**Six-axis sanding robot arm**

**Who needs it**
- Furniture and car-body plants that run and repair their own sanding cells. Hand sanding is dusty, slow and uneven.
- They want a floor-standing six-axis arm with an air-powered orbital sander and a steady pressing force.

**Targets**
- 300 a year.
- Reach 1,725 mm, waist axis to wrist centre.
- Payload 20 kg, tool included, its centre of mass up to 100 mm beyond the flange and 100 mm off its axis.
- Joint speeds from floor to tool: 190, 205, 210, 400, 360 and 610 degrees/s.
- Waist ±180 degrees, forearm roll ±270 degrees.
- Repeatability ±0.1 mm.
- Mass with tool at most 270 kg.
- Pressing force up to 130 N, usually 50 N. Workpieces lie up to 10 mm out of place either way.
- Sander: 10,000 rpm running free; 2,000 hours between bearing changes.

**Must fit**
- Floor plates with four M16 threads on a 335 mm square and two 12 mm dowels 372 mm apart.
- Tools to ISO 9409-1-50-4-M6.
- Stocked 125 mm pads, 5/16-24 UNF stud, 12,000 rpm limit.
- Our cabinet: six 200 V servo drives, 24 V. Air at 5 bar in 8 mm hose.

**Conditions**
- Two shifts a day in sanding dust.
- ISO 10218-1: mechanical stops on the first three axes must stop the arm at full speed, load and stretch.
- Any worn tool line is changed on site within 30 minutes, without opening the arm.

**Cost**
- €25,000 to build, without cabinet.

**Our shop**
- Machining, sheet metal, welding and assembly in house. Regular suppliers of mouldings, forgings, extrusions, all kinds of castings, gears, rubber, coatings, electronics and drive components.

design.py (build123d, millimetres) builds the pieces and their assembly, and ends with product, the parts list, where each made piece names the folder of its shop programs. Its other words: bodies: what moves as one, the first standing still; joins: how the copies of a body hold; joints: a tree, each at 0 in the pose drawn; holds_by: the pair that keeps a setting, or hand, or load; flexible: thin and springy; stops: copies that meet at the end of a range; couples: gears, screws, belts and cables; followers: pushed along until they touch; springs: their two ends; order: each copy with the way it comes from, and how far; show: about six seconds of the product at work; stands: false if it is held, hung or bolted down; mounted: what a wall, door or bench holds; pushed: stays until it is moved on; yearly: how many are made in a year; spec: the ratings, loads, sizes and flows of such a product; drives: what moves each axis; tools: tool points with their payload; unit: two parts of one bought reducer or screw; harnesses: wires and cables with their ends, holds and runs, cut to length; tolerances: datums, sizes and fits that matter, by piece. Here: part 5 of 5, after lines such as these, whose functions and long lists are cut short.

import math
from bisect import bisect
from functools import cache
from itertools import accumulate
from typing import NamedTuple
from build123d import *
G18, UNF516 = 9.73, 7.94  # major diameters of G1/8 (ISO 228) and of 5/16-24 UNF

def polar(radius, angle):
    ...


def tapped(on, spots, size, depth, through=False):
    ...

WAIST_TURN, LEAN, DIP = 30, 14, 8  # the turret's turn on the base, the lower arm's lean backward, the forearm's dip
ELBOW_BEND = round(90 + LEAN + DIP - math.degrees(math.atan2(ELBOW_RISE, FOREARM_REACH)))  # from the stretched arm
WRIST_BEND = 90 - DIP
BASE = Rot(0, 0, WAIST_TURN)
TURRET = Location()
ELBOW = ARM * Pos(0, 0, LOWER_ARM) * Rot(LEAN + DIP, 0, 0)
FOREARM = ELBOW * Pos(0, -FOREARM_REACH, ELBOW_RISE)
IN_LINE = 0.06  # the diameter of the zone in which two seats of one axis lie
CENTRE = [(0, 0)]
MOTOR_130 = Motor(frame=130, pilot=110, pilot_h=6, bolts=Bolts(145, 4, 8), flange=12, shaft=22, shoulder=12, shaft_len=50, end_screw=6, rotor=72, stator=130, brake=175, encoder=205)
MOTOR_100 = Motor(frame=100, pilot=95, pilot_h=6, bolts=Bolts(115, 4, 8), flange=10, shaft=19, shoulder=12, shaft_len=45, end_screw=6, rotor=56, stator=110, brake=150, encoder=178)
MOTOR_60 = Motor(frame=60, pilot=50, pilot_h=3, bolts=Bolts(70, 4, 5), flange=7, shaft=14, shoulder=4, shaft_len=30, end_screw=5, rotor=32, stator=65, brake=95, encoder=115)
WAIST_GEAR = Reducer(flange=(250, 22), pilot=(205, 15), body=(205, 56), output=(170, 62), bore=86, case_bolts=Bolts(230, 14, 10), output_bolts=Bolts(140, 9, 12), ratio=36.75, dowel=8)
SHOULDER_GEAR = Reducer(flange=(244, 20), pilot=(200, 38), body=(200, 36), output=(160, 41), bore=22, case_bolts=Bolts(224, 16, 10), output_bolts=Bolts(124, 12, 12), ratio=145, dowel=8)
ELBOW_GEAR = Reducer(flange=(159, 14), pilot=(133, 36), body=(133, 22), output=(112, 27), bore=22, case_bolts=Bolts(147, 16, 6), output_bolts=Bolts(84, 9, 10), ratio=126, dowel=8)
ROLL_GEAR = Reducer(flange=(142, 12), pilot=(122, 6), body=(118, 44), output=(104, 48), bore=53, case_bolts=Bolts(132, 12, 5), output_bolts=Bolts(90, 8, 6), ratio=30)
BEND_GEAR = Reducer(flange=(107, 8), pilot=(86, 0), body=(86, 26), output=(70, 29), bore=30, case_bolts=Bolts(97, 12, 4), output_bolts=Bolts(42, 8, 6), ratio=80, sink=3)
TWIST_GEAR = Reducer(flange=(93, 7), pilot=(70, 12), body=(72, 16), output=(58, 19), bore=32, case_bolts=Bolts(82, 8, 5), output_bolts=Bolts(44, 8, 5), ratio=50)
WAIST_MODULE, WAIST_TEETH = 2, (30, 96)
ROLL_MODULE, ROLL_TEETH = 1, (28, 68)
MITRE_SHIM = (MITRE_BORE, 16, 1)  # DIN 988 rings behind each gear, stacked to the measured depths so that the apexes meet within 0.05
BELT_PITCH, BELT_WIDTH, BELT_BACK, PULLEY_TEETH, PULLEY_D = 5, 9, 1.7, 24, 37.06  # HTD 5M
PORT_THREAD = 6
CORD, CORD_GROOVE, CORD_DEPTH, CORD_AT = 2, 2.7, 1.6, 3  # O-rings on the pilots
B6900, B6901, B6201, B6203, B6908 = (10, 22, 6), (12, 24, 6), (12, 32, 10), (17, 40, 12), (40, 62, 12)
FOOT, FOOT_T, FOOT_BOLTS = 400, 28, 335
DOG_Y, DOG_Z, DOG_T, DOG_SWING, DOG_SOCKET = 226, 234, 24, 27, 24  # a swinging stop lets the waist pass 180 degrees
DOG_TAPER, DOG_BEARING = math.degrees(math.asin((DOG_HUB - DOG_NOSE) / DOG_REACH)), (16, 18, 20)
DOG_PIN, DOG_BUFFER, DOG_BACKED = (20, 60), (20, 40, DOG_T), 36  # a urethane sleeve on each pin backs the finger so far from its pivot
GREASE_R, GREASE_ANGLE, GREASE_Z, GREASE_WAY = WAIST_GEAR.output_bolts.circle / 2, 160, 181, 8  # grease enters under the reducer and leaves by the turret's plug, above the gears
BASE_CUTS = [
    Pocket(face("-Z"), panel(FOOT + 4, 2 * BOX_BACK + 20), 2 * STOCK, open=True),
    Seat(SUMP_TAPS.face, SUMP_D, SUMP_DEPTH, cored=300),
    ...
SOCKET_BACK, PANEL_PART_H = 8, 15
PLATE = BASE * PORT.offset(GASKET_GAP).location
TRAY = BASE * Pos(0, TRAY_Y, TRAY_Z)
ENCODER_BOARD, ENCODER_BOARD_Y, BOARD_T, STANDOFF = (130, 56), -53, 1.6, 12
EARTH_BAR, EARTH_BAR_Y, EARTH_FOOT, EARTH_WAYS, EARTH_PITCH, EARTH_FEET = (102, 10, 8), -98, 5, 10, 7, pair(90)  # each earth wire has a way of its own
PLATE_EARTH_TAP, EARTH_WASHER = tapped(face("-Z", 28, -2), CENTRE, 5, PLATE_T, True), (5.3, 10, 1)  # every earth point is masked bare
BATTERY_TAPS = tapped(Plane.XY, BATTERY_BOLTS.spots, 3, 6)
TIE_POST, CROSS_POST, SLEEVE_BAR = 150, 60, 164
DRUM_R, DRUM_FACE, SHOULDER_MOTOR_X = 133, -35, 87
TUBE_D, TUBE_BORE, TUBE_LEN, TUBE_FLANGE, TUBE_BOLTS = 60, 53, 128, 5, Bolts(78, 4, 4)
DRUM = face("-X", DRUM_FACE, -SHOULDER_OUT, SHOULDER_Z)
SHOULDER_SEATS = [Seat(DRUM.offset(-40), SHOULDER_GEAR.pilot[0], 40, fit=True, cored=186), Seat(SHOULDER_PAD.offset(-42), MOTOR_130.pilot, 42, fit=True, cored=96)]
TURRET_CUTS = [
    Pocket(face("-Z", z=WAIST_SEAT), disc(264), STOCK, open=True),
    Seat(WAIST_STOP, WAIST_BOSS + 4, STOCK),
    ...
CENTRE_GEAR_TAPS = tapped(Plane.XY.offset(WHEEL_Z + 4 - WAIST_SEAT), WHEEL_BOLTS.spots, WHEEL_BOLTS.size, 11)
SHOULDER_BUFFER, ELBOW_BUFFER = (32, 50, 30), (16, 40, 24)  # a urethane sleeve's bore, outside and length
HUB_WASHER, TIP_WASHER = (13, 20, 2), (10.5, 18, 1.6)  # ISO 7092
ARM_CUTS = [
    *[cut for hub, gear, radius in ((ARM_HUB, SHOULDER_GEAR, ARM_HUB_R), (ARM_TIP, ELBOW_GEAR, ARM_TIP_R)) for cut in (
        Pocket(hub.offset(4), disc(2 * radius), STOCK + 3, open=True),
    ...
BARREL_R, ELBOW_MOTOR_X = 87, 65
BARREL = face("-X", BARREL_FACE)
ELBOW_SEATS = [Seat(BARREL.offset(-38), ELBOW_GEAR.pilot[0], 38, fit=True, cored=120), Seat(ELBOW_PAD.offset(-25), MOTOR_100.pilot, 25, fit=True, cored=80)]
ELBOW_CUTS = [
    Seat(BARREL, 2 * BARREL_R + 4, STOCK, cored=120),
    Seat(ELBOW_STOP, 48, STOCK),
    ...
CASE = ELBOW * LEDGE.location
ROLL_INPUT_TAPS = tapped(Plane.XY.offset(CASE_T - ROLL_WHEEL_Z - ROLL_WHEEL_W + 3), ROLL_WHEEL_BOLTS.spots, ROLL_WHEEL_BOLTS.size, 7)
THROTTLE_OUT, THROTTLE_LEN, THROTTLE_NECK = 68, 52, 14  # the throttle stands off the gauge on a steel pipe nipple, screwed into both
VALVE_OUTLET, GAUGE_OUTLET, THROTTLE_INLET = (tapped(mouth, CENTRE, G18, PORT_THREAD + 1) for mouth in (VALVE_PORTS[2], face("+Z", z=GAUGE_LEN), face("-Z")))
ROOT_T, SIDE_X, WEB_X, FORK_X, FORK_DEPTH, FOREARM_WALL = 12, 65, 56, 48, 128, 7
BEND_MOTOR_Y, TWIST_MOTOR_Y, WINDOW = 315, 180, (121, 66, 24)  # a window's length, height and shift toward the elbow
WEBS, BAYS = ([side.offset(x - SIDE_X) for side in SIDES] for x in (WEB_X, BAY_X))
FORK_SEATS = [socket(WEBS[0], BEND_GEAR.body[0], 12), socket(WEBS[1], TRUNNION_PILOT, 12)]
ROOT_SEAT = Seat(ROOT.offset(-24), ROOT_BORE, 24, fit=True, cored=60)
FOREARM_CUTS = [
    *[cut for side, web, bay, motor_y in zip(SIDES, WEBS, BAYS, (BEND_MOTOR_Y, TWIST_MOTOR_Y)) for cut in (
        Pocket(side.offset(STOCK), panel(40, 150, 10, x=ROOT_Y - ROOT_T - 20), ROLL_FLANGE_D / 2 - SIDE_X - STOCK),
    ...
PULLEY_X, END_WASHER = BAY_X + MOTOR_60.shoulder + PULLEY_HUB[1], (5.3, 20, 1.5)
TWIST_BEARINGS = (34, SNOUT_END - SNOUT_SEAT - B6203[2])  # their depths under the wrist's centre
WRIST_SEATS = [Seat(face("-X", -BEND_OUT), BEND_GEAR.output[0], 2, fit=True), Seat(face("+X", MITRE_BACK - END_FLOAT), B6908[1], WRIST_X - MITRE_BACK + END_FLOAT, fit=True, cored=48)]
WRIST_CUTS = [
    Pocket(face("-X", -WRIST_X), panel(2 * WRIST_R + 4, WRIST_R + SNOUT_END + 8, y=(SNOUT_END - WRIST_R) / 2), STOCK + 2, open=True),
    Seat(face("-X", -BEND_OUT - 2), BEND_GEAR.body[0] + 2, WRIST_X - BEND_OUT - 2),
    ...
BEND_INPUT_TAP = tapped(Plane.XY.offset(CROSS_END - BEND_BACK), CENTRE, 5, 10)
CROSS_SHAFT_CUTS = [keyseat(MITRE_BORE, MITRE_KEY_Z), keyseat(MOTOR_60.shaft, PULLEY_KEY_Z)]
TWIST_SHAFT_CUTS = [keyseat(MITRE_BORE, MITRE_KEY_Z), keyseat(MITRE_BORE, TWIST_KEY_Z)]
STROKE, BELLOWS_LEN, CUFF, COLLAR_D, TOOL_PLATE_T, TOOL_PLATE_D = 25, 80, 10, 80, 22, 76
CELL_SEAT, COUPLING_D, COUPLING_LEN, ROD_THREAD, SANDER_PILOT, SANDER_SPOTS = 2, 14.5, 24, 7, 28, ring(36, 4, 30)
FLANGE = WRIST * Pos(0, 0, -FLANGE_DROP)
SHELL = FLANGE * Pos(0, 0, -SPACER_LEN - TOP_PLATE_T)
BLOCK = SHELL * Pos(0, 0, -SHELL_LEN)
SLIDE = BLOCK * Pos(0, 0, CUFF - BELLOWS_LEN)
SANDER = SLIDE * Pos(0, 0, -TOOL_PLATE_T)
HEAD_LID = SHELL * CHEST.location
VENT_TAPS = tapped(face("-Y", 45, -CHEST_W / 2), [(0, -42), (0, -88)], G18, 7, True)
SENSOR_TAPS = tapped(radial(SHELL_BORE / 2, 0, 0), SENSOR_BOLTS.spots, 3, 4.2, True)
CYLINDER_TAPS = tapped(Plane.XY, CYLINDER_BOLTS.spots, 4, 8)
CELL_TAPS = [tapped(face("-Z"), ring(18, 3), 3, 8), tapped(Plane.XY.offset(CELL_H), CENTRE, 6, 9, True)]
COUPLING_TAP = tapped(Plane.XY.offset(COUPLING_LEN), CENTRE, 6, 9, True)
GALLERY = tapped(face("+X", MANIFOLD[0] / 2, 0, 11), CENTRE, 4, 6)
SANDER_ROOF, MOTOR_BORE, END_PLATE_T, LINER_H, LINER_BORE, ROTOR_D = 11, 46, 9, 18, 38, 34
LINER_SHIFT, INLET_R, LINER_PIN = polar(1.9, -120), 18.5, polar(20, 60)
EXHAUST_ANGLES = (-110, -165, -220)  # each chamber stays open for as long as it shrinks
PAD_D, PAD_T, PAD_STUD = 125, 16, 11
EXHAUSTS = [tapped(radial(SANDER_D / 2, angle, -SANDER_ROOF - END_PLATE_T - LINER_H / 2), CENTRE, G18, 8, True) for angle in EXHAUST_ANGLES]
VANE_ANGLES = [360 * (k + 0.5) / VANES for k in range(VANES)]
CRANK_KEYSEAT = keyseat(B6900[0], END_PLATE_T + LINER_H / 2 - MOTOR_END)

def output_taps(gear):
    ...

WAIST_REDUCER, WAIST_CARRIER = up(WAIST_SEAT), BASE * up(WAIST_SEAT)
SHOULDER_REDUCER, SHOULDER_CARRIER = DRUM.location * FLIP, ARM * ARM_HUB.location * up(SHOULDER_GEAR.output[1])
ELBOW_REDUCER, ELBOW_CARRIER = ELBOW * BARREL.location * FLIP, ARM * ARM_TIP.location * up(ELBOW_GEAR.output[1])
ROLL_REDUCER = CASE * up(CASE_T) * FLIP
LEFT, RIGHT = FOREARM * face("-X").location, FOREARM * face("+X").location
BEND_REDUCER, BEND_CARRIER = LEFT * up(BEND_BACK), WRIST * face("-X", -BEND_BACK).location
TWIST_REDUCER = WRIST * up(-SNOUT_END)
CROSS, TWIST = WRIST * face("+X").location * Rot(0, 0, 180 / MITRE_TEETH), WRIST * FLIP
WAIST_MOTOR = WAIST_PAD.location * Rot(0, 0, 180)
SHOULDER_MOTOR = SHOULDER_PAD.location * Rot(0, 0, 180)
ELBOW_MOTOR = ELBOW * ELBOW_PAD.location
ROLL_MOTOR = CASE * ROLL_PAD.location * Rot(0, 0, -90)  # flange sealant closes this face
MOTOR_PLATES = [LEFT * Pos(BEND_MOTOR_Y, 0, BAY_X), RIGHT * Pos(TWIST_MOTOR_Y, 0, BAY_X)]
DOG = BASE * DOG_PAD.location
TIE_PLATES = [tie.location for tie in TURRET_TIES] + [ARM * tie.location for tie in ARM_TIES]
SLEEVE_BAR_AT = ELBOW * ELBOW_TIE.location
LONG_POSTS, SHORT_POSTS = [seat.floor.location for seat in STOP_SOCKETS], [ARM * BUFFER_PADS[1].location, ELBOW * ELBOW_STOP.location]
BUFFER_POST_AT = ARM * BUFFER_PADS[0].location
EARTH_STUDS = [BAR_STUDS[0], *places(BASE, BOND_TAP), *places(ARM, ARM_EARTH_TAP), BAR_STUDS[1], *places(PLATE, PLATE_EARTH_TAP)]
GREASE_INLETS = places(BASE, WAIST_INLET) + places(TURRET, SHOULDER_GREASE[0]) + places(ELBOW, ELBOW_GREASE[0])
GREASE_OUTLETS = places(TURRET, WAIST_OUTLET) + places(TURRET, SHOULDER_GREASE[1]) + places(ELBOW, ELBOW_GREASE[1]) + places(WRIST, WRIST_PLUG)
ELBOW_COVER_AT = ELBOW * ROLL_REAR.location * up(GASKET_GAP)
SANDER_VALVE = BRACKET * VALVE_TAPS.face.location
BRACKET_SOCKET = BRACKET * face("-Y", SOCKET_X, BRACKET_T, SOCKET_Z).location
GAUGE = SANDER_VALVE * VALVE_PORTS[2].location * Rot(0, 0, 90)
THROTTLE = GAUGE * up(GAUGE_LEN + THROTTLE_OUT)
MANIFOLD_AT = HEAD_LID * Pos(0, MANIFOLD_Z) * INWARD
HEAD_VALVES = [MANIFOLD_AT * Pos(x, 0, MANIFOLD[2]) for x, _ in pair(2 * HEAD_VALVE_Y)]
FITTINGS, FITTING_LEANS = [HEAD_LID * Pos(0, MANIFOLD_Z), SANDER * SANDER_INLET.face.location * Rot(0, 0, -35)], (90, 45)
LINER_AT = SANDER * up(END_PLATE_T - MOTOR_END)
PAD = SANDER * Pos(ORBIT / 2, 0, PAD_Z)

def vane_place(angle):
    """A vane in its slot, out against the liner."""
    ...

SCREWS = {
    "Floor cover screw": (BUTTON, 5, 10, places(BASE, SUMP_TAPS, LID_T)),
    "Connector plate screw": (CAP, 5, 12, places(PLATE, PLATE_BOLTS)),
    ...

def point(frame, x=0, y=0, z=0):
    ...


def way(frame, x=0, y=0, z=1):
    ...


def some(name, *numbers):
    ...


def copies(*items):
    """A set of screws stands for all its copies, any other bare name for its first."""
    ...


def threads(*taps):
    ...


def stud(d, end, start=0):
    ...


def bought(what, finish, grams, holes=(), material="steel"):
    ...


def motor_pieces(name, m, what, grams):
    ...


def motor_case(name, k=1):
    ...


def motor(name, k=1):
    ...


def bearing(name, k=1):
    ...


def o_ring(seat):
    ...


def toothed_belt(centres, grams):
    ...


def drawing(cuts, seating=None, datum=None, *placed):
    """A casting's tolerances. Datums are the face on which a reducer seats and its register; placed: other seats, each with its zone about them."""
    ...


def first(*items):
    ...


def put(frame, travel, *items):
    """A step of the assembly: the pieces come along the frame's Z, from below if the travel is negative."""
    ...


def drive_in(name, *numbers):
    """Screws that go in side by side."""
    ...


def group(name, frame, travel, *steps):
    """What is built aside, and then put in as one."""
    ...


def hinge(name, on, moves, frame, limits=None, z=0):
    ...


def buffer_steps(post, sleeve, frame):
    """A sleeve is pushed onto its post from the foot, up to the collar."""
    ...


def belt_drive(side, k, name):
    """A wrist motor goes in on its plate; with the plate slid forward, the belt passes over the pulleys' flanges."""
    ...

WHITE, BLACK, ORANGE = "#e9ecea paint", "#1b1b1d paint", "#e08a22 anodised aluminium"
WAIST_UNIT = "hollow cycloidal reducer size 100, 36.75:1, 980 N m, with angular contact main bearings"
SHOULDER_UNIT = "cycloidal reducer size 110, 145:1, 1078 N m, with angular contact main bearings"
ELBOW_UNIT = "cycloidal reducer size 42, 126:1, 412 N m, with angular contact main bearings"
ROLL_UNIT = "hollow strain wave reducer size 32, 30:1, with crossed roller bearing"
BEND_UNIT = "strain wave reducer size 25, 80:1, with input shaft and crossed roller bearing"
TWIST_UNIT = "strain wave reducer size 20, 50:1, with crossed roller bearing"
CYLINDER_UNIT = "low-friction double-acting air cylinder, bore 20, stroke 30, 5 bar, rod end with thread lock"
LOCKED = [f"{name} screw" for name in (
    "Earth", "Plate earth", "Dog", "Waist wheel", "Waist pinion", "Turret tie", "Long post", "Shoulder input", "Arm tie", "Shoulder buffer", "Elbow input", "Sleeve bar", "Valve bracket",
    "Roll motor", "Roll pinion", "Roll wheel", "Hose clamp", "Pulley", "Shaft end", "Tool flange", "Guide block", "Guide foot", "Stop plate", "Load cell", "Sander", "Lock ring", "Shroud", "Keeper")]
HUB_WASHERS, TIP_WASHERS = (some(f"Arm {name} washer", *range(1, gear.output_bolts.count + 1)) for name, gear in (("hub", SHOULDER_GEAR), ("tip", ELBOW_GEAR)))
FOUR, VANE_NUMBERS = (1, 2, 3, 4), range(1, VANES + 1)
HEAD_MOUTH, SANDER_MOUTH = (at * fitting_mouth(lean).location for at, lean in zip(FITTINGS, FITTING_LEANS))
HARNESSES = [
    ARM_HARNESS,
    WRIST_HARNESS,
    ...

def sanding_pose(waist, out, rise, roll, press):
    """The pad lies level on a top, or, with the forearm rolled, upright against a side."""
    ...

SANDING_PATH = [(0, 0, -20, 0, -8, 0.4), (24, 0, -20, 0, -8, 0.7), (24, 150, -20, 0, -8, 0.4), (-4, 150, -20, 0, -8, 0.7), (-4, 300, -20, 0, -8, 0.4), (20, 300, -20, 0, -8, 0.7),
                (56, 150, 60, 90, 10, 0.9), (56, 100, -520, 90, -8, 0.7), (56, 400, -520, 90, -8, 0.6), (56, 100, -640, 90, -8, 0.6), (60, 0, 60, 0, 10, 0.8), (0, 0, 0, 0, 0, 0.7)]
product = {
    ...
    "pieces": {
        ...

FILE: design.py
        **motor_pieces("Large motor", MOTOR_130, "AC servomotor 130 frame 200 V 2.5 kW 8 N m 5000 rpm, with 24 V brake 16 N m and absolute encoder", 11500),
        **motor_pieces("Elbow motor", MOTOR_100, "AC servomotor 100 frame 200 V 1.5 kW 4.8 N m 5000 rpm, with 24 V brake 8 N m and absolute encoder", 5900),
        **motor_pieces("Wrist motor", MOTOR_60, "AC servomotor 60 frame 200 V 400 W 1.27 N m 6000 rpm, with 24 V brake 1.5 N m and absolute encoder", 1600),
        "Waist reducer case": bought(WAIST_UNIT, "blackened steel", 9500),
        "Waist reducer carrier": bought(WAIST_UNIT, "steel", 9000, threads(*output_taps(WAIST_GEAR))),
        "Waist centre gear": bought(WAIST_UNIT, "steel", 1600, threads(CENTRE_GEAR_TAPS)),
        "Shoulder reducer case": bought(SHOULDER_UNIT, WHITE, 8000),
        "Shoulder reducer carrier": bought(SHOULDER_UNIT, "steel", 9400, threads(*output_taps(SHOULDER_GEAR))),
        "Shoulder input gear": bought(SHOULDER_UNIT, "steel", 380),
        "Elbow reducer case": bought(ELBOW_UNIT, "#5c6062 paint", 2500),
        "Elbow reducer carrier": bought(ELBOW_UNIT, "steel", 3800, threads(*output_taps(ELBOW_GEAR))),
        "Elbow input gear": bought(ELBOW_UNIT, "steel", 370),
        "Roll circular spline": bought(ROLL_UNIT, "steel", 1300),
        "Roll flexspline": bought(ROLL_UNIT, "steel", 1300, threads(*output_taps(ROLL_GEAR))),
        "Roll wave generator": bought(ROLL_UNIT, "steel", 550, threads(ROLL_INPUT_TAPS)),
        "Bend circular spline": bought(BEND_UNIT, "steel", 600),
        "Bend flexspline": bought(BEND_UNIT, "steel", 550, threads(*output_taps(BEND_GEAR))),
        "Bend wave generator": bought(BEND_UNIT, "steel", 120, threads(BEND_INPUT_TAP)),
        "Twist circular spline": bought(TWIST_UNIT, WHITE, 490),
        "Twist flexspline": bought(TWIST_UNIT, "blackened steel", 410, threads(*output_taps(TWIST_GEAR))),
        "Twist wave generator": bought(TWIST_UNIT, "steel", 80),
        "Mitre shim": bought("shim rings DIN 988 {} x {}, a stack of {} mm as drawn".format(*MITRE_SHIM), "steel", 1),
        "Mitre gear": bought("hardened stock mitre bevel gear, module 1.5, 20 teeth, bore 10 with keyway", "steel", 55),
        **{name: bought(f"stock toothed pulley HTD {PULLEY_TEETH}-5M-09 with two flanges, {hub}, bore 14 H7 with keyway", "aluminium", grams, material="aluminium")
           for name, hub, grams in (("Pulley", "without hub", 36), ("Motor pulley", "with hub", 50))},
        "Bend belt": toothed_belt(BEND_MOTOR_Y, 28),
        "Twist belt": toothed_belt(TWIST_MOTOR_Y, 18),
        **{f"Twist bearing {part}": {"bought": "BEARING 6203"} for part in ("inner", "outer")},
        **{f"Spindle bearing {part}": bought("ball bearing 6201-2RSL with low-friction seals, {} x {} x {}".format(*B6201), "steel", grams) for part, grams in (("inner", 13), ("outer", 24))},
        **{f"{name} bearing {part}": bought("sealed ball bearing {}-2RS, {} x {} x {}".format(number, *size), "steel", round(grams * share, 1)) for part, share in (("inner", 0.35), ("outer", 0.65))
           for name, number, size, grams in (("Wrist", 6908, B6908, 110), ("Cross", 6901, B6901, 11), ("Crank", 6900, B6900, 10))},
        "Spindle circlip": {**bought("retaining ring (circlip) DIN 471 12 x 1", "blackened steel", 0.6, material="spring steel"), "flexible": True},
        "Linear bushing": bought("linear ball bushing LM8LUU", "steel", 31),
        "Waist lip seal": bought("rotary shaft lip seal 60 x 75 x 8, NBR", "black rubber", 22, material="rubber NBR"),
        "Roll lip seal": bought("rotary shaft lip seal 30 x 40 x 5, NBR", "black rubber", 5, material="rubber NBR"),
        "Waist O-ring": o_ring(WAIST_GEAR.pilot[0]),
        "Shoulder O-ring": o_ring(SHOULDER_GEAR.pilot[0]),
        "Elbow O-ring": o_ring(ELBOW_GEAR.pilot[0]),
        "Roll O-ring": o_ring(ROLL_GEAR.pilot[0]),
        "Twist O-ring": o_ring(TWIST_GEAR.pilot[0]),
        "Tube O-ring": o_ring(TUBE_D),
        "Grease port O-ring": o_ring(GREASE_WAY + 2 * CORD_DEPTH),
        "Large motor O-ring": o_ring(MOTOR_130.pilot),
        "Elbow motor O-ring": o_ring(MOTOR_100.pilot),
        "Grommet": bought("split push-in cable grommet for a 34 mm hole, IP54", "black rubber", 15, material="rubber NBR"),
        "Waist grommet": bought("split push-in cable grommet for a 63 mm hole, two ways, IP54", "black rubber", 43, material="rubber NBR"),
        "Pad brake": bought("V-ring seal V-70A, NBR", "black rubber", 9, material="rubber NBR"),
        "Dog buffer": bought("urethane buffer sleeve {} x {} x {}, 90 Shore A".format(*DOG_BUFFER), "#d8bfa0 plastic", 27, material="TPU"),
        "Shoulder buffer": bought("urethane buffer sleeve {} x {} x {}, 90 Shore A".format(*SHOULDER_BUFFER), "#d8bfa0 plastic", 42, material="TPU"),
        "Elbow buffer": bought("urethane buffer sleeve {} x {} x {}, 90 Shore A".format(*ELBOW_BUFFER), "#c9b548 plastic", 31, material="TPU"),
        "Grease nipple": bought("grease nipple DIN 71412 R1/8", "zinc steel", 7, stud(G18, -PORT_THREAD)),
        "Grease plug": bought("taper plug DIN 906 R1/8", "zinc steel", 3, stud(G18, -PORT_THREAD)),
        "Silencer": bought("flat sintered silencer R1/8", "#6e5a3c paint", 6, stud(G18, -PORT_THREAD), "brass"),
        **{name: bought(f"push-in fitting R1/8 for 8 mm hose, angled {lean} degrees", "nickel", 18, stud(G18, -PORT_THREAD), "brass") for name, lean in zip(("Hose elbow", "Hose fitting"), FITTING_LEANS)},
        "Air inlet": bought("push-in bulkhead union M16 for 8 mm hose", "nickel", 25, stud(16, -SOCKET_BACK), "brass"),
        "Panel nut": bought("lock nut M16 x 1.5", "nickel", 4, threads(tapped(Plane.XY.offset(4), CENTRE, 16, 4)), "brass"),
        "Power socket": bought("heavy-duty socket size 16 B, 40 poles 16 A 500 V and a leading earth contact on its frame", "grey paint", 260, material="aluminium"),
        "Signal socket": bought("M23 flange socket, 17 poles", "nickel", 45, material="brass"),
        "Tool socket": bought("M12 panel socket, 8 poles 2 A", "nickel", 18, stud(16, -SOCKET_BACK), "brass"),
        "Encoder battery": bought("encoder backup battery, primary lithium AA 3.6 V 2.6 Ah, fused, in its holder with lead", "black plastic", 30, threads(BATTERY_TAPS), "ABS"),
        "Board spacer": bought("hexagon spacer M3 x 12, male and female", "brass", 2, stud(3, -4) + threads(tapped(Plane.XY.offset(STANDOFF), CENTRE, 3, 8)), "brass"),
        **{name: bought(f"hexagon spacer M5 x {length}, male and female, thread lock", "zinc steel", grams, stud(5, -7)) for name, length, grams in (("Tie post", TIE_POST, 64), ("Forearm tie post", CROSS_POST, 25))},
        "Sander valve": bought("3/2 solenoid valve G1/8, normally closed, 24 V 2 W, with through port and two 8 mm push-in fittings", "aluminium", 160, threads(VALVE_OUTLET), "aluminium"),
        "Pressure gauge": bought("in-line pressure gauge 0 to 10 bar, brass body, R1/8 to G1/8, sealing thread lock", "nickel", 120, stud(G18, -PORT_THREAD) + threads(GAUGE_OUTLET), "brass"),
        "Speed throttle": bought("in-line needle throttle with lock nut, metal body, G1/8 to push-in for 8 mm hose", "#1b1b1d anodised aluminium", 42, threads(THROTTLE_INLET), "aluminium"),
        "Throttle tube": bought(f"steel pipe nipple EN 10241 R1/8 x {THROTTLE_OUT + 2 * PORT_THREAD}, sealing thread lock", "blackened steel", 32,
                                stud(G18, PORT_THREAD) + stud(G18, -THROTTLE_OUT - PORT_THREAD, -THROTTLE_OUT)),
        "Proportional valve": bought("miniature 3-way proportional pressure valve 24 V 1.5 W", "black plastic", 35, material="aluminium"),
        "Air cylinder": bought(CYLINDER_UNIT, "aluminium", 110, threads(CYLINDER_TAPS), "aluminium"),
        "Piston rod": bought(CYLINDER_UNIT, "chrome", 56, stud(6, -ROD_THREAD)),
        "Rod coupling": bought("self-aligning rod coupling M6, thread lock", "zinc steel", 23, stud(6, -ROD_THREAD) + threads(COUPLING_TAP)),
        "Load cell": bought("tension and compression load cell 200 N, 1 kohm bridge, M6 on a base with three M3, with lead", "stainless steel", 60, threads(*CELL_TAPS), "stainless steel 304"),
        "Position sensor": bought("magnetic linear position sensor (encoder) 30 mm, 3.3 V, with lead", "black plastic", 8, threads(SENSOR_TAPS), "aluminium"),
        "Lead grommet": bought("push-in strain relief grommet for a 6 mm hole", "black rubber", 0.3, material="rubber NBR"),
        "Magnet": {"bought": "MAGNET 6x3"},
        "Upper band": bought("stepless band clamp 84 x 9", "blackened steel", 9, material="stainless steel 304"),
        "Lower band": bought("stepless band clamp 76 x 9", "blackened steel", 8, material="stainless steel 304"),
        "Sanding pad": bought("hook-and-loop backing pad 125 mm with 5/16-24 stud, 12000 rpm", "#d4475e plastic", 100, stud(UNF516, PAD_STUD), "PA6"),
        "Abrasive disc": bought("abrasive disc 125 mm, P180", "#5a4640 paint", 6, material="card"),
        "Dog bearing": bought("wrapped plain bearing bush ISO 3547, PTFE-lined, {} x {} x {}".format(*DOG_BEARING), "steel", 8),
        "Dog pin": bought("hardened dowel pin ISO 8734 {} x {}".format(*DOG_PIN), "steel", 147),
        "Carrier pin": {"bought": "ISO2338 8x20"},
        "Flange pin": {"bought": "ISO2338 6x12"},
        "Liner pin": {"bought": "ISO2338 2x20"},
        "Gallery plug": {"bought": "ISO4026 M4x4 thread lock"},
        "Earth washer": bought("serrated lock washer DIN 6798 A for M5, pressed to {} x {} x {}".format(*EARTH_WASHER), "zinc steel", 0.3, material="spring steel"),
        "Earth bar": bought(f"earth terminal bar, {EARTH_WAYS} screw ways to 10 mm2", "brass", 51, material="brass"),
        "Small key": bought("parallel key DIN 6885 A 3 x 3 x 10", "steel", 0.65),
        "Pulley key": bought("parallel key DIN 6885 A 5 x 5 x 10", "steel", 1.7),
        **{f"Arm {name} washer": bought("hardened washer ISO 7092, {} x {} x {}".format(*size), "zinc steel", grams) for name, size, grams in (("hub", HUB_WASHER, 2.8), ("tip", TIP_WASHER, 2.1))},
        "Waist pinion washer": bought("washer 6.4 x 30 x 2", "zinc steel", 10),
        **{name: bought("washer {} x {} x {}".format(*END_WASHER), "zinc steel", 3) for name in ("Roll pinion washer", "Pulley washer")},
        "Shaft end washer": bought("washer 3.2 x 12 x 1", "zinc steel", 1),
        **{name: {"bought": f"{standard} M{size}x{length}" + " thread lock" * (name in LOCKED), "finish": "blackened steel" if name == "Lifting point screw" else "zinc steel"}
           for name, (standard, size, length, _) in SCREWS.items()},
    },
    "bodies": {
        "base": copies("Base"),
        "dog": copies("Stop dog", "Dog bearing"),
        "turret": copies("Turret", "Waist reducer case", "Waist O-ring", "Waist lip seal", "Waist grommet", "Waist case screw", motor_case("Large motor", 1), motor_case("Large motor", 2),
                         some("Large motor O-ring", 1, 2), "Waist motor screw", "Shoulder motor screw", "Shoulder reducer case", "Shoulder O-ring", "Shoulder case screw",
                         some("Long stop post", 1, 2, 3), "Long post screw", some("Tie plate", 1, 2), "Turret tie screw", "Grease nipple-2", some("Grease plug", 1, 2)),
        "waist wheel": copies("Waist centre gear", "Waist wheel", "Waist wheel screw"),
        "waist rotor": copies("Large motor rotor-1", "Waist pinion", "Waist pinion washer", "Waist pinion screw"),
        "shoulder rotor": copies("Large motor rotor-2", "Shoulder input gear", "Shoulder input screw"),
        "lower arm": copies("Lower arm", "Shoulder reducer carrier", "Elbow reducer carrier", some("Carrier pin", 2, 3), "Arm hub screw", "Arm tip screw", HUB_WASHERS, TIP_WASHERS,
                            "Shoulder buffer", "Shoulder buffer post", "Shoulder buffer screw", "Short stop post-1", "Elbow buffer-1", some("Tie plate", 3, 4), "Arm tie screw", "Earth washer-3", "Earth screw-3"),
        "elbow housing": copies("Elbow housing", "Elbow reducer case", "Elbow O-ring", "Elbow case screw", motor_case("Elbow motor"), "Elbow motor O-ring", "Elbow motor screw",
                                "Short stop post-2", "Elbow buffer-2", "Grease nipple-3", "Grease plug-3", "Sleeve bar", "Sleeve bar screw", "Grommet", "Elbow gasket",
                                "Elbow cover", "Elbow cover screw", "Lifting point screw", "Valve bracket", "Valve bracket screw", "Sander valve", "Sander valve screw", "Tool socket-3", "Panel nut-3", "Gear case",
                                "Gear case screw", "Roll lip seal", "Tie post", "Pressure gauge", "Throttle tube", "Speed throttle", motor_case("Wrist motor", 1), "Roll motor screw", "Roll circular spline", "Roll O-ring", "Roll case screw"),
        "elbow rotor": copies("Elbow motor rotor", "Elbow input gear", "Elbow input screw"),
        "roll rotor": copies("Wrist motor rotor-1", "Roll pinion", "Roll pinion washer", "Roll pinion screw"),
        "roll wheel": copies("Roll wave generator", "Roll wheel", "Roll wheel screw"),
        "forearm": copies("Forearm", "Roll flexspline", "Roll flange", "Roll flange screw", "Roll cable tube", "Roll tube screw", "Forearm tie post", "Flange pin-1", "Forearm screw",
                          some("Cover gasket", 1, 2), some("Forearm cover", 1, 2), "Bend cover screw", "Twist cover screw", some("Hose clamp", 1, 2), "Hose clamp screw",
                          some("Motor plate", 1, 2), motor_case("Wrist motor", 2), motor_case("Wrist motor", 3), "Bend motor screw", "Twist motor screw", "Bend plate screw",
                          "Twist plate screw", "Bend belt", "Twist belt", "Bend circular spline", "Bend case screw", "Trunnion", "Trunnion screw", "Wrist bearing inner",
                          some("Cross bearing outer", 1, 2)),
        "bend rotor": copies("Wrist motor rotor-2", "Motor pulley-1", "Pulley washer-3", "Pulley screw-3"),
        "bend input": copies("Bend wave generator", "Pulley-1", "Pulley washer-1", "Pulley screw-1"),
        "twist rotor": copies("Wrist motor rotor-3", "Motor pulley-2", "Pulley washer-4", "Pulley screw-4"),
        "wrist": copies("Wrist body", "Bend flexspline", "Wrist screw", "Wrist bearing outer", some("Twist bearing outer", 1, 2), "Bearing keeper",
                        "Twist circular spline", "Twist O-ring", "Twist case screw", "Grease plug-4"),
        "cross shaft": copies("Cross shaft", some("Cross bearing inner", 1, 2), "Mitre gear-1", "Small key-1", "Shaft end washer-1", "Shaft end screw-1", "Pulley key",
                              "Mitre shim-1", "Pulley-2", "Pulley washer-2", "Pulley screw-2"),
        "twist shaft": copies("Twist shaft", some("Twist bearing inner", 1, 2), "Mitre gear-2", "Mitre shim-2", some("Small key", 2, 3), some("Shaft end washer", 2, 4),
                              some("Shaft end screw", 2, 4), "Twist wave generator"),
        "head": copies("Tool flange", "Twist flexspline", "Tool flange screw", "Flange pin-2", "Spacer", "Spacer screw", "Head screw", "Top plate", "Top plate screw", "Head shell",
                       some("Silencer", 1, 2), "Head lid", "Head lid screw", "Manifold", "Manifold screw", "Gallery plug", some("Proportional valve", 1, 2), "Head valve screw",
                       "Hose elbow", "Tool socket-2", "Head board", some("Board spacer", 5, 6, 7, 8), "Head board screw", "Air cylinder", "Cylinder screw", "Position sensor",
                       "Sensor screw", "Guide block", "Guide block screw", some("Linear bushing", *FOUR), "Bellows", "Upper band"),
        "slide": copies("Tool plate", some("Guide shaft", *FOUR), "Guide foot screw", "Stop plate", "Stop plate screw", "Magnet", "Lead grommet", "Load cell", "Load cell screw", "Rod coupling", "Piston rod",
                        "Lower band", "Sander housing", "Sander screw", "Hose fitting", some("Silencer", 3, 4, 5), "Rear end plate", "Front end plate", "Air motor liner", "Liner pin",
                        some("Crank bearing outer", 1, 2), "Lock ring", "Lock ring screw", "Shroud", "Shroud screw", "Pad brake"),
        "crank": copies("Crank", "Air motor rotor", "Small key-4", some("Crank bearing inner", 1, 2), "Shaft end washer-3", "Shaft end screw-3", some("Spindle bearing outer", 1, 2), "Keeper screw"),
        **{f"vane {k}": some("Vane", k) for k in VANE_NUMBERS},
        "pad": copies("Pad spindle", "Spindle circlip", some("Spindle bearing inner", 1, 2), "Sanding pad", "Abrasive disc"),
    },
    "joins": [
        *[[copy, seat, "press"] for seat, pressed in {
            "Base-1": copies(some("Dog pin", 1, 2), "Carrier pin-1"),
            **{f"Dog pin-{k}": some("Dog buffer", k) for k in (1, 2)},
            "Stop dog-1": copies("Dog bearing"),
            "Turret-1": copies("Waist lip seal", "Waist grommet"),
            "Lower arm-1": some("Carrier pin", 2, 3),
            "Shoulder buffer post-1": copies("Shoulder buffer"),
            **{f"Short stop post-{k}": some("Elbow buffer", k) for k in (1, 2)},
            "Elbow housing-1": copies("Grommet"),
            "Gear case-1": copies("Roll lip seal"),
            "Roll flange-1": copies("Flange pin-1"),
            "Tool flange-1": copies("Flange pin-2"),
            "Trunnion-1": copies("Wrist bearing inner"),
            "Cross shaft-1": some("Cross bearing inner", 1, 2),
            "Twist shaft-1": some("Twist bearing inner", 1, 2),
            "Stop plate-1": copies("Lead grommet"),
            "Sander housing-1": copies("Liner pin"),
            "Shroud-1": copies("Pad brake"),
            "Crank-1": some("Crank bearing inner", 1),
            "Pad spindle-1": some("Spindle bearing inner", 1, 2),
        }.items() for copy in pressed],
        *[[f"Linear bushing-{k}", "Guide block-1", "glue"] for k in FOUR],  # retaining compound: a press would close the balls' play
        # Only a bearing's inner ring is pressed; the outer one slides to its place, and a retaining compound that can be parted again keeps it from creeping
        *[[f"{name} bearing outer-{k}", f"{seat}-1", "glue"] for name, seats in {
            "Wrist": ["Wrist body"], "Twist": 2 * ["Wrist body"], "Cross": 2 * ["Trunnion"], "Crank": ["Front end plate", "Rear end plate"], "Spindle": 2 * ["Crank"],
        }.items() for k, seat in enumerate(seats, 1)],
        ["Crank bearing inner-2", "Crank-1", "glue"],  # retaining compound on the slip fit that the rotor passes over
        ["Magnet-1", "Stop plate-1", "glue"],
        ["Abrasive disc-1", "Sanding pad-1", "glue"],  # it clings by hook and loop, and peels off
        ["Spindle circlip-1", "Pad spindle-1", "snap"],
        ["Upper band-1", "Bellows-1", "clamp"],
        ["Lower band-1", "Tool plate-1", "clamp"],  # it squeezes the bellows' lower cuff onto the plate
    ],
    "joints": [
        hinge("waist", "base", "turret", WAIST_REDUCER, [WAIST_TURN - 180, WAIST_TURN + 180], -20),
        hinge("shoulder", "turret", "lower arm", SHOULDER_REDUCER, [LEAN - 105, LEAN + 155]),
        hinge("elbow", "lower arm", "elbow housing", ELBOW_REDUCER, [-150 - ELBOW_BEND, 163 - ELBOW_BEND]),
        hinge("roll", "elbow housing", "forearm", ROLL_REDUCER, [-270, 270], -20),
        hinge("bend", "forearm", "wrist", RIGHT, [-125 - WRIST_BEND, 125 - WRIST_BEND]),  # the controller's limit with this head; the bare arm's is 145 degrees
        hinge("twist", "wrist", "head", TWIST_REDUCER, [-360, 360]),
        {"name": "press", "type": "slide", "on": "head", "moves": "slide", "at": point(BLOCK), "axis": way(BLOCK, z=-1), "range": [-STROKE / 2, STROKE / 2]},
        hinge("sander", "slide", "crank", LINER_AT),
        hinge("pad", "crank", "pad", PAD, z=10),
        hinge("dog", "base", "dog", DOG, [-DOG_SWING, DOG_SWING], DOG_T / 2),
        hinge("waist wheel", "turret", "waist wheel", WAIST_REDUCER),
        hinge("waist rotor", "turret", "waist rotor", WAIST_MOTOR),
        hinge("shoulder rotor", "turret", "shoulder rotor", SHOULDER_MOTOR),
        hinge("elbow rotor", "elbow housing", "elbow rotor", ELBOW_MOTOR),
        hinge("roll wheel", "elbow housing", "roll wheel", ROLL_REDUCER),
        hinge("roll rotor", "elbow housing", "roll rotor", ROLL_MOTOR),
        hinge("bend input", "forearm", "bend input", BEND_REDUCER),
        hinge("bend rotor", "forearm", "bend rotor", MOTOR_PLATES[0]),
        hinge("twist shaft", "wrist", "twist shaft", TWIST, z=TWIST_BEARINGS[1]),
        hinge("cross shaft", "wrist", "cross shaft", CROSS, z=FORK_X),
        hinge("twist rotor", "forearm", "twist rotor", MOTOR_PLATES[1]),
        *[{"name": f"vane {k}", "type": "slide", "on": "crank", "moves": f"vane {k}", "at": point(vane_place(angle)), "axis": way(vane_place(angle), 1, 0, 0), "range": [-4, 4], "holds_by": "load"}
          for k, angle in zip(VANE_NUMBERS, VANE_ANGLES)],
    ],
    "stops": [  # the posts of waist, shoulder and elbow stand 2 to 4 degrees past the ranges, and are replaced once a crash has bent them; the controller alone limits the wrist
        {"joint": "press", "at": STROKE / 2, "between": ["Stop plate-1", "Guide block-1"]},
        {"joint": "press", "at": -STROKE / 2, "between": ["Stop plate-1", "Air cylinder-1"]},
        {"joint": "dog", "at": -DOG_SWING, "between": ["Stop dog-1", "Dog buffer-1"]},
        {"joint": "dog", "at": DOG_SWING, "between": ["Stop dog-1", "Dog buffer-2"]},
    ],
    "couples": [
        {"follows": "waist wheel", "drive": "waist", "ratio": WAIST_GEAR.ratio, "between": copies("Waist centre gear", "Waist reducer carrier"), "unit": True},
        {"follows": "waist rotor", "drive": "waist wheel", "ratio": -WAIST_TEETH[1] / WAIST_TEETH[0], "between": copies("Waist pinion", "Waist wheel")},
        {"follows": "shoulder rotor", "drive": "shoulder", "ratio": SHOULDER_GEAR.ratio, "between": copies("Shoulder input gear", "Shoulder reducer carrier"), "unit": True},
        {"follows": "elbow rotor", "drive": "elbow", "ratio": -ELBOW_GEAR.ratio, "between": copies("Elbow input gear", "Elbow reducer carrier"), "unit": True},
        {"follows": "roll wheel", "drive": "roll", "ratio": -ROLL_GEAR.ratio, "between": copies("Roll wave generator", "Roll flexspline"), "unit": True},
        {"follows": "roll rotor", "drive": "roll wheel", "ratio": -ROLL_TEETH[1] / ROLL_TEETH[0], "between": copies("Roll pinion", "Roll wheel")},
        {"follows": "bend input", "drive": "bend", "ratio": BEND_GEAR.ratio, "between": copies("Bend wave generator", "Bend flexspline"), "unit": True},
        {"follows": "bend rotor", "drive": "bend input", "between": ["Motor pulley-1", "Pulley-1"], "belt": "Bend belt-1"},
        {"follows": "twist shaft", "drive": "twist", "ratio": TWIST_GEAR.ratio, "between": copies("Twist wave generator", "Twist flexspline"), "unit": True},
        {"follows": "cross shaft", "drive": "twist shaft", "ratio": -1, "between": some("Mitre gear", 1, 2)},
        {"follows": "twist rotor", "drive": "cross shaft", "between": ["Motor pulley-2", "Pulley-2"], "belt": "Twist belt-1"},
    ],
    "followers": [
        {"joint": "dog", "between": ["Stop dog-1", "Long stop post-1"], "pushed": True},
        *[{"joint": f"vane {k}", "between": [f"Vane-{k}", "Air motor liner-1"], "toward": 1} for k in VANE_NUMBERS],  # air under their roots and their own spin push them out, not springs
    ],
    "springs": [{"copy": "Bellows-1", "from": ["head", point(BLOCK)], "to": ["slide", point(BLOCK, z=-BELLOWS_LEN)]}],  # a dust bellows that follows the stroke

    "drives": [
        {"joint": "waist", "by": ["Large motor stator-1", "Large motor rotor-1"], "rated": 750, "peak": 2200, "speed": 190, "brake": True},
        {"joint": "shoulder", "by": ["Large motor stator-2", "Large motor rotor-2"], "rated": 928, "peak": 2690, "speed": 205, "brake": True},  # 8 N m through 145 to 1 at 80%; the peak is the reducer's
        {"joint": "elbow", "by": ["Elbow motor stator-1", "Elbow motor rotor-1"], "rated": 412, "peak": 1029, "speed": 210, "brake": True},
        {"joint": "roll", "by": ["Wrist motor stator-1", "Wrist motor rotor-1"], "rated": 54, "peak": 100, "speed": 400, "brake": True},
        {"joint": "bend", "by": ["Wrist motor stator-2", "Wrist motor rotor-2"], "rated": 60, "peak": 120, "speed": 360, "brake": True},
        {"joint": "twist", "by": ["Wrist motor stator-3", "Wrist motor rotor-3"], "rated": 33, "peak": 73, "speed": 610, "brake": True, "with": "bend"},
        {"joint": "press", "by": ["Air cylinder-1", "Piston rod-1"], "rated": 130, "peak": 157, "speed": 200},
        {"joint": "sander", "by": ["Sander housing-1", "Air motor rotor-1"], "rated": 0.2, "peak": 0.33, "speed": 60000},  # behind the throttle: rated at 4000 rpm, 0.06 N m of sanding at 8200, free at 10,000
    ],
    "tools": [{"on": "Tool flange-1", "at": point(FLANGE), "payload_kg": 20}],
    "harnesses": HARNESSES,
    "order": [
        first("Base"),
        put(BASE, 40, some("Dog pin", 1, 2), "Carrier pin-1"), put(BASE, 30, some("Dog buffer", 1, 2), "Grease port O-ring"),
        *group("dog", BASE, 30, first("Stop dog"), put(BASE, 30, "Dog bearing")), put(BASE, 55, "Dog bush"), drive_in("Dog screw"),
        *group("turret", TURRET, 120,
               first("Turret"), put(TURRET, -90, "Waist lip seal"),
               *group("waist reducer", TURRET, -100,
                      first("Waist reducer case", "Waist reducer carrier", "Waist centre gear"), put(TURRET, 50, "Waist O-ring"), put(TURRET, 20, "Waist wheel"),
                      drive_in("Waist wheel screw"), *group("waist tube", TURRET, -150, first("Waist cable tube"), put(TURRET, 140, "Tube O-ring")), drive_in("Waist tube screw")),
               drive_in("Waist case screw"), put(LONG_POSTS[0], 40, "Long stop post-1"), put(LONG_POSTS[1], 50, some("Long stop post", 2, 3)), *[drive_in("Long post screw", k) for k in (1, 2, 3)]),
        drive_in("Deck screw"),
        *group("waist motor", WAIST_MOTOR, 70,
               first(motor("Large motor", 1)), put(WAIST_MOTOR, -60, "Large motor O-ring-1"), put(WAIST_MOTOR, -45, "Waist pinion"), put(WAIST_MOTOR, -10, "Waist pinion washer"),
               drive_in("Waist pinion screw")),
        drive_in("Waist motor screw"), put(TURRET, 10, some("Tie plate", 1, 2)), drive_in("Turret tie screw"),
        *group("shoulder reducer", SHOULDER_REDUCER, -60, first("Shoulder reducer case", "Shoulder reducer carrier"), put(SHOULDER_REDUCER, 50, "Shoulder O-ring")),
        drive_in("Shoulder case screw"),
        *group("shoulder motor", SHOULDER_MOTOR, 120,
               first(motor("Large motor", 2)), put(SHOULDER_MOTOR, -60, "Large motor O-ring-2"), put(SHOULDER_MOTOR, -45, "Shoulder input gear"), drive_in("Shoulder input screw")),
        drive_in("Shoulder motor screw"),
        *group("lower arm", SHOULDER_CARRIER, -60,
               first("Lower arm"), put(SHOULDER_CARRIER, 25, some("Carrier pin", 2, 3)), put(TIE_PLATES[2], 10, some("Tie plate", 3, 4)), drive_in("Arm tie screw"),
               *buffer_steps("Shoulder buffer post", "Shoulder buffer", BUFFER_POST_AT), drive_in("Shoulder buffer screw"),
               *buffer_steps("Short stop post-1", "Elbow buffer-1", SHORT_POSTS[0]), put(EARTH_STUDS[2], 10, "Earth washer-3"), drive_in("Earth screw", 3)),
        put(SHOULDER_CARRIER, -10, HUB_WASHERS), drive_in("Arm hub screw"),
        *group("elbow", ELBOW_CARRIER, 60,
               first("Elbow housing"),
               *group("elbow reducer", ELBOW_REDUCER, -60, first("Elbow reducer case", "Elbow reducer carrier"), put(ELBOW_REDUCER, 50, "Elbow O-ring")),
               drive_in("Elbow case screw"), *buffer_steps("Short stop post-2", "Elbow buffer-2", SHORT_POSTS[1]),
               put(SLEEVE_BAR_AT, 10, "Sleeve bar"), drive_in("Sleeve bar screw")),
        put(ELBOW_CARRIER, -10, TIP_WASHERS), drive_in("Arm tip screw"),
        *group("elbow motor", ELBOW_MOTOR, 130,
               first(motor("Elbow motor")), put(ELBOW_MOTOR, -60, "Elbow motor O-ring"), put(ELBOW_MOTOR, -45, "Elbow input gear"), drive_in("Elbow input screw")),
        drive_in("Elbow motor screw"),
        *group("roll drive", CASE, 200,
               first("Gear case"), put(CASE, -10, "Roll lip seal"), put(CASE, -10, "Tie post"),
               *group("roll motor", ROLL_MOTOR, 40,
                      first(motor("Wrist motor", 1)), put(ROLL_MOTOR, -30, "Roll pinion"), put(ROLL_MOTOR, -10, "Roll pinion washer"), drive_in("Roll pinion screw")),
               drive_in("Roll motor screw"),
               *group("roll reducer", CASE, 40,
                      first("Roll circular spline", "Roll flexspline", "Roll wave generator"), put(ROLL_REDUCER, 20, "Roll O-ring"), put(ROLL_REDUCER, 10, "Roll wheel"), drive_in("Roll wheel screw")),
               drive_in("Roll case screw")),
        drive_in("Gear case screw"), put(CASE, 20, "Roll flange"), drive_in("Roll flange screw"), put(CASE, 120, "Roll cable tube"), drive_in("Roll tube screw"),
        put(CASE, 15, "Flange pin-1"), put(CASE, 120, "Forearm"), drive_in("Forearm screw"),
        {"put": copies("Forearm tie post"), "path": [point(Rot(DIP, 0, 0), *move) for move in ((-9, 0, 0), (0, 40, -40), (120, 0, 0))]},
        put(CASE, 140, "Wrist body"), put(LEFT, 40, "Bend circular spline", "Bend flexspline", "Bend wave generator"), drive_in("Bend case screw"), put(RIGHT, 110, "Wrist screw"),
        *group("twist shaft", TWIST, 100,
               first("Twist shaft"), put(TWIST, -40, bearing("Twist", 1)), put(TWIST, 40, bearing("Twist", 2)), put(TWIST, -25, "Mitre shim-2"),
               put(TWIST * TWIST_SHAFT_CUTS[0].floor.location, 10, some("Small key", 2, 3)), put(TWIST, -25, "Mitre gear-2"), put(TWIST, -10, "Shaft end washer-2"), drive_in("Shaft end screw", 2)),
        put(TWIST, 30, "Bearing keeper"), put(TWIST, 25, "Twist wave generator"), put(TWIST, 10, "Shaft end washer-4"), drive_in("Shaft end screw", 4),
        *group("twist reducer", TWIST, 30, first("Twist circular spline", "Twist flexspline"), put(TWIST, -20, "Twist O-ring")), drive_in("Twist case screw"),
        put(TWIST, 10, "Tool flange"), drive_in("Tool flange screw"), put(TWIST, 15, "Flange pin-2"),
        *group("trunnion", RIGHT, 70,
               first("Trunnion"), put(RIGHT, -20, bearing("Wrist")), *group("cross shaft", RIGHT, 60, first("Cross shaft"), put(RIGHT, -55, bearing("Cross", 2))),
               put(RIGHT, -30, bearing("Cross", 1)), put(RIGHT, -25, "Mitre shim-1"),
               put(CROSS * CROSS_SHAFT_CUTS[0].floor.location, 10, "Small key-1", "Pulley key"), put(RIGHT, -25, "Mitre gear-1"), put(RIGHT, -10, "Shaft end washer-1"),
               drive_in("Shaft end screw", 1)),
        drive_in("Trunnion screw"), *belt_drive(LEFT, 1, "Bend"), *belt_drive(RIGHT, 2, "Twist"),
        put(ELBOW, 10, "Valve bracket"), drive_in("Valve bracket screw"), put(SANDER_VALVE, 10, "Sander valve"), drive_in("Sander valve screw"),
        put(GAUGE, 20, "Pressure gauge"), put(THROTTLE, 20, "Throttle tube"), put(THROTTLE, 20, "Speed throttle"), put(BRACKET_SOCKET, 15, "Tool socket-3"), put(BRACKET_SOCKET, -10, "Panel nut-3"), drive_in("Lifting point screw"),
        put(EARTH_STUDS[1], 10, "Earth washer-2"), drive_in("Earth screw", 2), put(PLATE, 10, "Port gasket"),
        *group("connector plate", PLATE, 200,
               first("Connector plate"), put(PLATE, 20, "Power socket", "Signal socket", "Tool socket-1", "Air inlet"), put(PLATE, -10, some("Panel nut", 1, 2)),
               drive_in("Power socket screw"), drive_in("Signal socket screw"),
               put(PLATE, -10, "Tray"), drive_in("Tray screw"), put(TRAY, 10, some("Board spacer", *FOUR), "Earth bar"), put(TRAY, 10, "Encoder board", some("Earth washer", 1, 4)),
               drive_in("Encoder board screw"), drive_in("Earth screw", 1, 4), put(EARTH_STUDS[4], 10, "Earth washer-5"), drive_in("Plate earth screw")),
        drive_in("Connector plate screw"), put(TURRET, 12, "Waist grommet"), put(ELBOW_MOTOR, 20, "Grommet"),
        *group("battery", PLATE, 30, first("Battery lid"), put(PLATE, -10, "Encoder battery"), drive_in("Battery screw")),
        drive_in("Battery lid screw"), put(BASE, -10, "Floor cover"), drive_in("Floor cover screw"),
        put(ELBOW_COVER_AT, 10, "Elbow gasket"), put(ELBOW_COVER_AT, 30, "Elbow cover"), drive_in("Elbow cover screw"),
        put(LEFT, 30, "Cover gasket-1"), put(LEFT, 30, "Forearm cover-1"), drive_in("Bend cover screw"),
        put(RIGHT, 30, "Cover gasket-2"), put(RIGHT, 30, "Forearm cover-2"), drive_in("Twist cover screw"),
        *[put(at, 10, f"{name}-{k}") for name, ports in (("Grease nipple", GREASE_INLETS), ("Grease plug", GREASE_OUTLETS)) for k, at in enumerate(ports, 1)],
        put(TWIST, 15, "Spacer"), drive_in("Spacer screw"),
        *group("force head", TWIST, 20,
               first("Top plate"), put(SHELL, -10, "Air cylinder", "Piston rod"), drive_in("Cylinder screw"),
               *group("shell", SHELL, -160,
                      first("Head shell"), put(SHELL, 100, "Position sensor"), drive_in("Sensor screw"), put(SHELL * VENT_TAPS.face.location, 10, some("Silencer", 1, 2))),
               drive_in("Top plate screw"),
               *group("guide block", SLIDE, -80,
                      first("Guide block"), put(SLIDE, 50, some("Linear bushing", *FOUR)), put(SLIDE, 110, some("Guide shaft", *FOUR)),
                      put(SLIDE, 10, "Stop plate"), drive_in("Stop plate screw"), put(SLIDE, 10, "Magnet", "Lead grommet")),
               *[drive_in("Guide block screw", k) for k in (1, 2, 3)],
               put(SLIDE, -10, "Rod coupling"), put(SLIDE, -10, "Load cell"),  # with the rod run out, spanners reach the flats between the guide shafts
               *group("head lid", HEAD_LID, 45,
                      first("Manifold"), put(MANIFOLD_AT * GALLERY.face.location, 10, "Gallery plug"), put(MANIFOLD_AT, 10, some("Proportional valve", 1, 2)), drive_in("Head valve screw"),
                      put(HEAD_LID, 10, "Head lid"), drive_in("Manifold screw"), put(HEAD_LID, 15, "Hose elbow", "Tool socket-2"), put(HEAD_LID, -10, some("Board spacer", 5, 6, 7, 8)),
                      put(HEAD_LID, -10, "Head board"), drive_in("Head board screw")),
               drive_in("Head lid screw"), *group("bellows", SLIDE, -90, first("Bellows"), put(SLIDE, 15, "Upper band")),
               put(SLIDE, -15, "Tool plate"), drive_in("Guide foot screw"), drive_in("Load cell screw"), put(SLIDE, -25, "Lower band")),
        drive_in("Head screw"),
        *group("sander housing", SANDER, -10,
               first("Sander housing"), put(SANDER, -60, "Liner pin"), put(FITTINGS[1], 10, "Hose fitting"),
               *[put(SANDER * port.face.location, 10, f"Silencer-{k}") for k, port in enumerate(EXHAUSTS, 3)]),
        put(SANDER, -70, "Sander screw"),
        *group("air motor", SANDER, -60,
               first("Crank"), put(SANDER, 50, "Lock ring"), put(SANDER, 45, bearing("Crank", 1)), put(SANDER, 45, "Front end plate"),
               put(SANDER * CRANK_KEYSEAT.floor.location, 10, "Small key-4"), put(SANDER, 35, "Air motor rotor"), put(SANDER, 35, "Air motor liner"),
               put(SANDER, 25, some("Vane", *VANE_NUMBERS)), put(SANDER, 15, "Rear end plate"), put(SANDER, 15, bearing("Crank", 2)),
               put(SANDER, 10, "Shaft end washer-3"), drive_in("Shaft end screw", 3)),
        drive_in("Lock ring screw"),
        *group("spindle", SANDER, -30, first("Pad spindle"), put(SANDER, 25, bearing("Spindle", 1)), put(SANDER, 25, bearing("Spindle", 2)), put(SANDER, 10, "Spindle circlip")),
        drive_in("Keeper screw"), put(SANDER, -30, "Shroud"), drive_in("Shroud screw"), put(SANDER, -15, "Pad brake"),
        put(PAD, -15, "Sanding pad"), put(PAD, -10, "Abrasive disc"),
        put(FOREARM, 15, some("Hose clamp", 1, 2)), drive_in("Hose clamp screw"),
    ],
    "show": [{"move": {**sanding_pose(*pose), "sander": -1080 * k}, "seconds": seconds} for k, (*pose, seconds) in enumerate(SANDING_PATH, 1)],
    "spec": {
        "grams": 234000,
        "mates": [["Tool flange-1", "PCD 50"], ["Base-1", f"holes {FOOT_BOLTS}"]],
        "flows": [  # into the air motor's growing chamber and out of the shrinking ones, between which the vanes carry it; to the head's valves
            {"of": "air", "bar": 5, "in": point(SANDER_MOUTH, z=-2), "out": point(LINER_AT, INLET_R + 0.8, z=0.75 * LINER_H), "bore": 2},
            *[{"of": "air", "bar": 1, "in": point(LINER_AT, *polar(ROTOR_D / 2 + 1.3, angle - 7), LINER_H / 2), "out": point(SANDER * port.face.location), "bore": 2} for angle, port in zip(EXHAUST_ANGLES, EXHAUSTS)],
            *[{"of": "air", "bar": 5, "in": point(HEAD_MOUTH, z=-2), "out": point(valve, z=-1), "bore": 2} for valve in HEAD_VALVES],
        ],
    },
    "tolerances": {
        "Base": drawing(BASE_CUTS),
        "Turret": drawing(TURRET_CUTS, point(DRUM.location, DRUM_R - 8), SHOULDER_SEATS[0], (SHOULDER_SEATS[1], IN_LINE)),
        "Lower arm": drawing(ARM_CUTS),
        "Elbow housing": drawing(ELBOW_CUTS, point(BARREL.location, BARREL_R - 8), ELBOW_SEATS[0], (ELBOW_SEATS[1], IN_LINE)),
        "Forearm": drawing(FOREARM_CUTS, point(WEBS[0].location, BEND_GEAR.case_bolts.circle / 2), FORK_SEATS[0], (FORK_SEATS[1], IN_LINE), (ROOT_SEAT, 0.1)),
        "Wrist body": drawing(WRIST_CUTS, point(WRIST_SEATS[0].floor.location), WRIST_SEATS[0], (WRIST_SEATS[1], IN_LINE)),
    },
    "stands": False,
    "mounted": ["Base-1"],
}
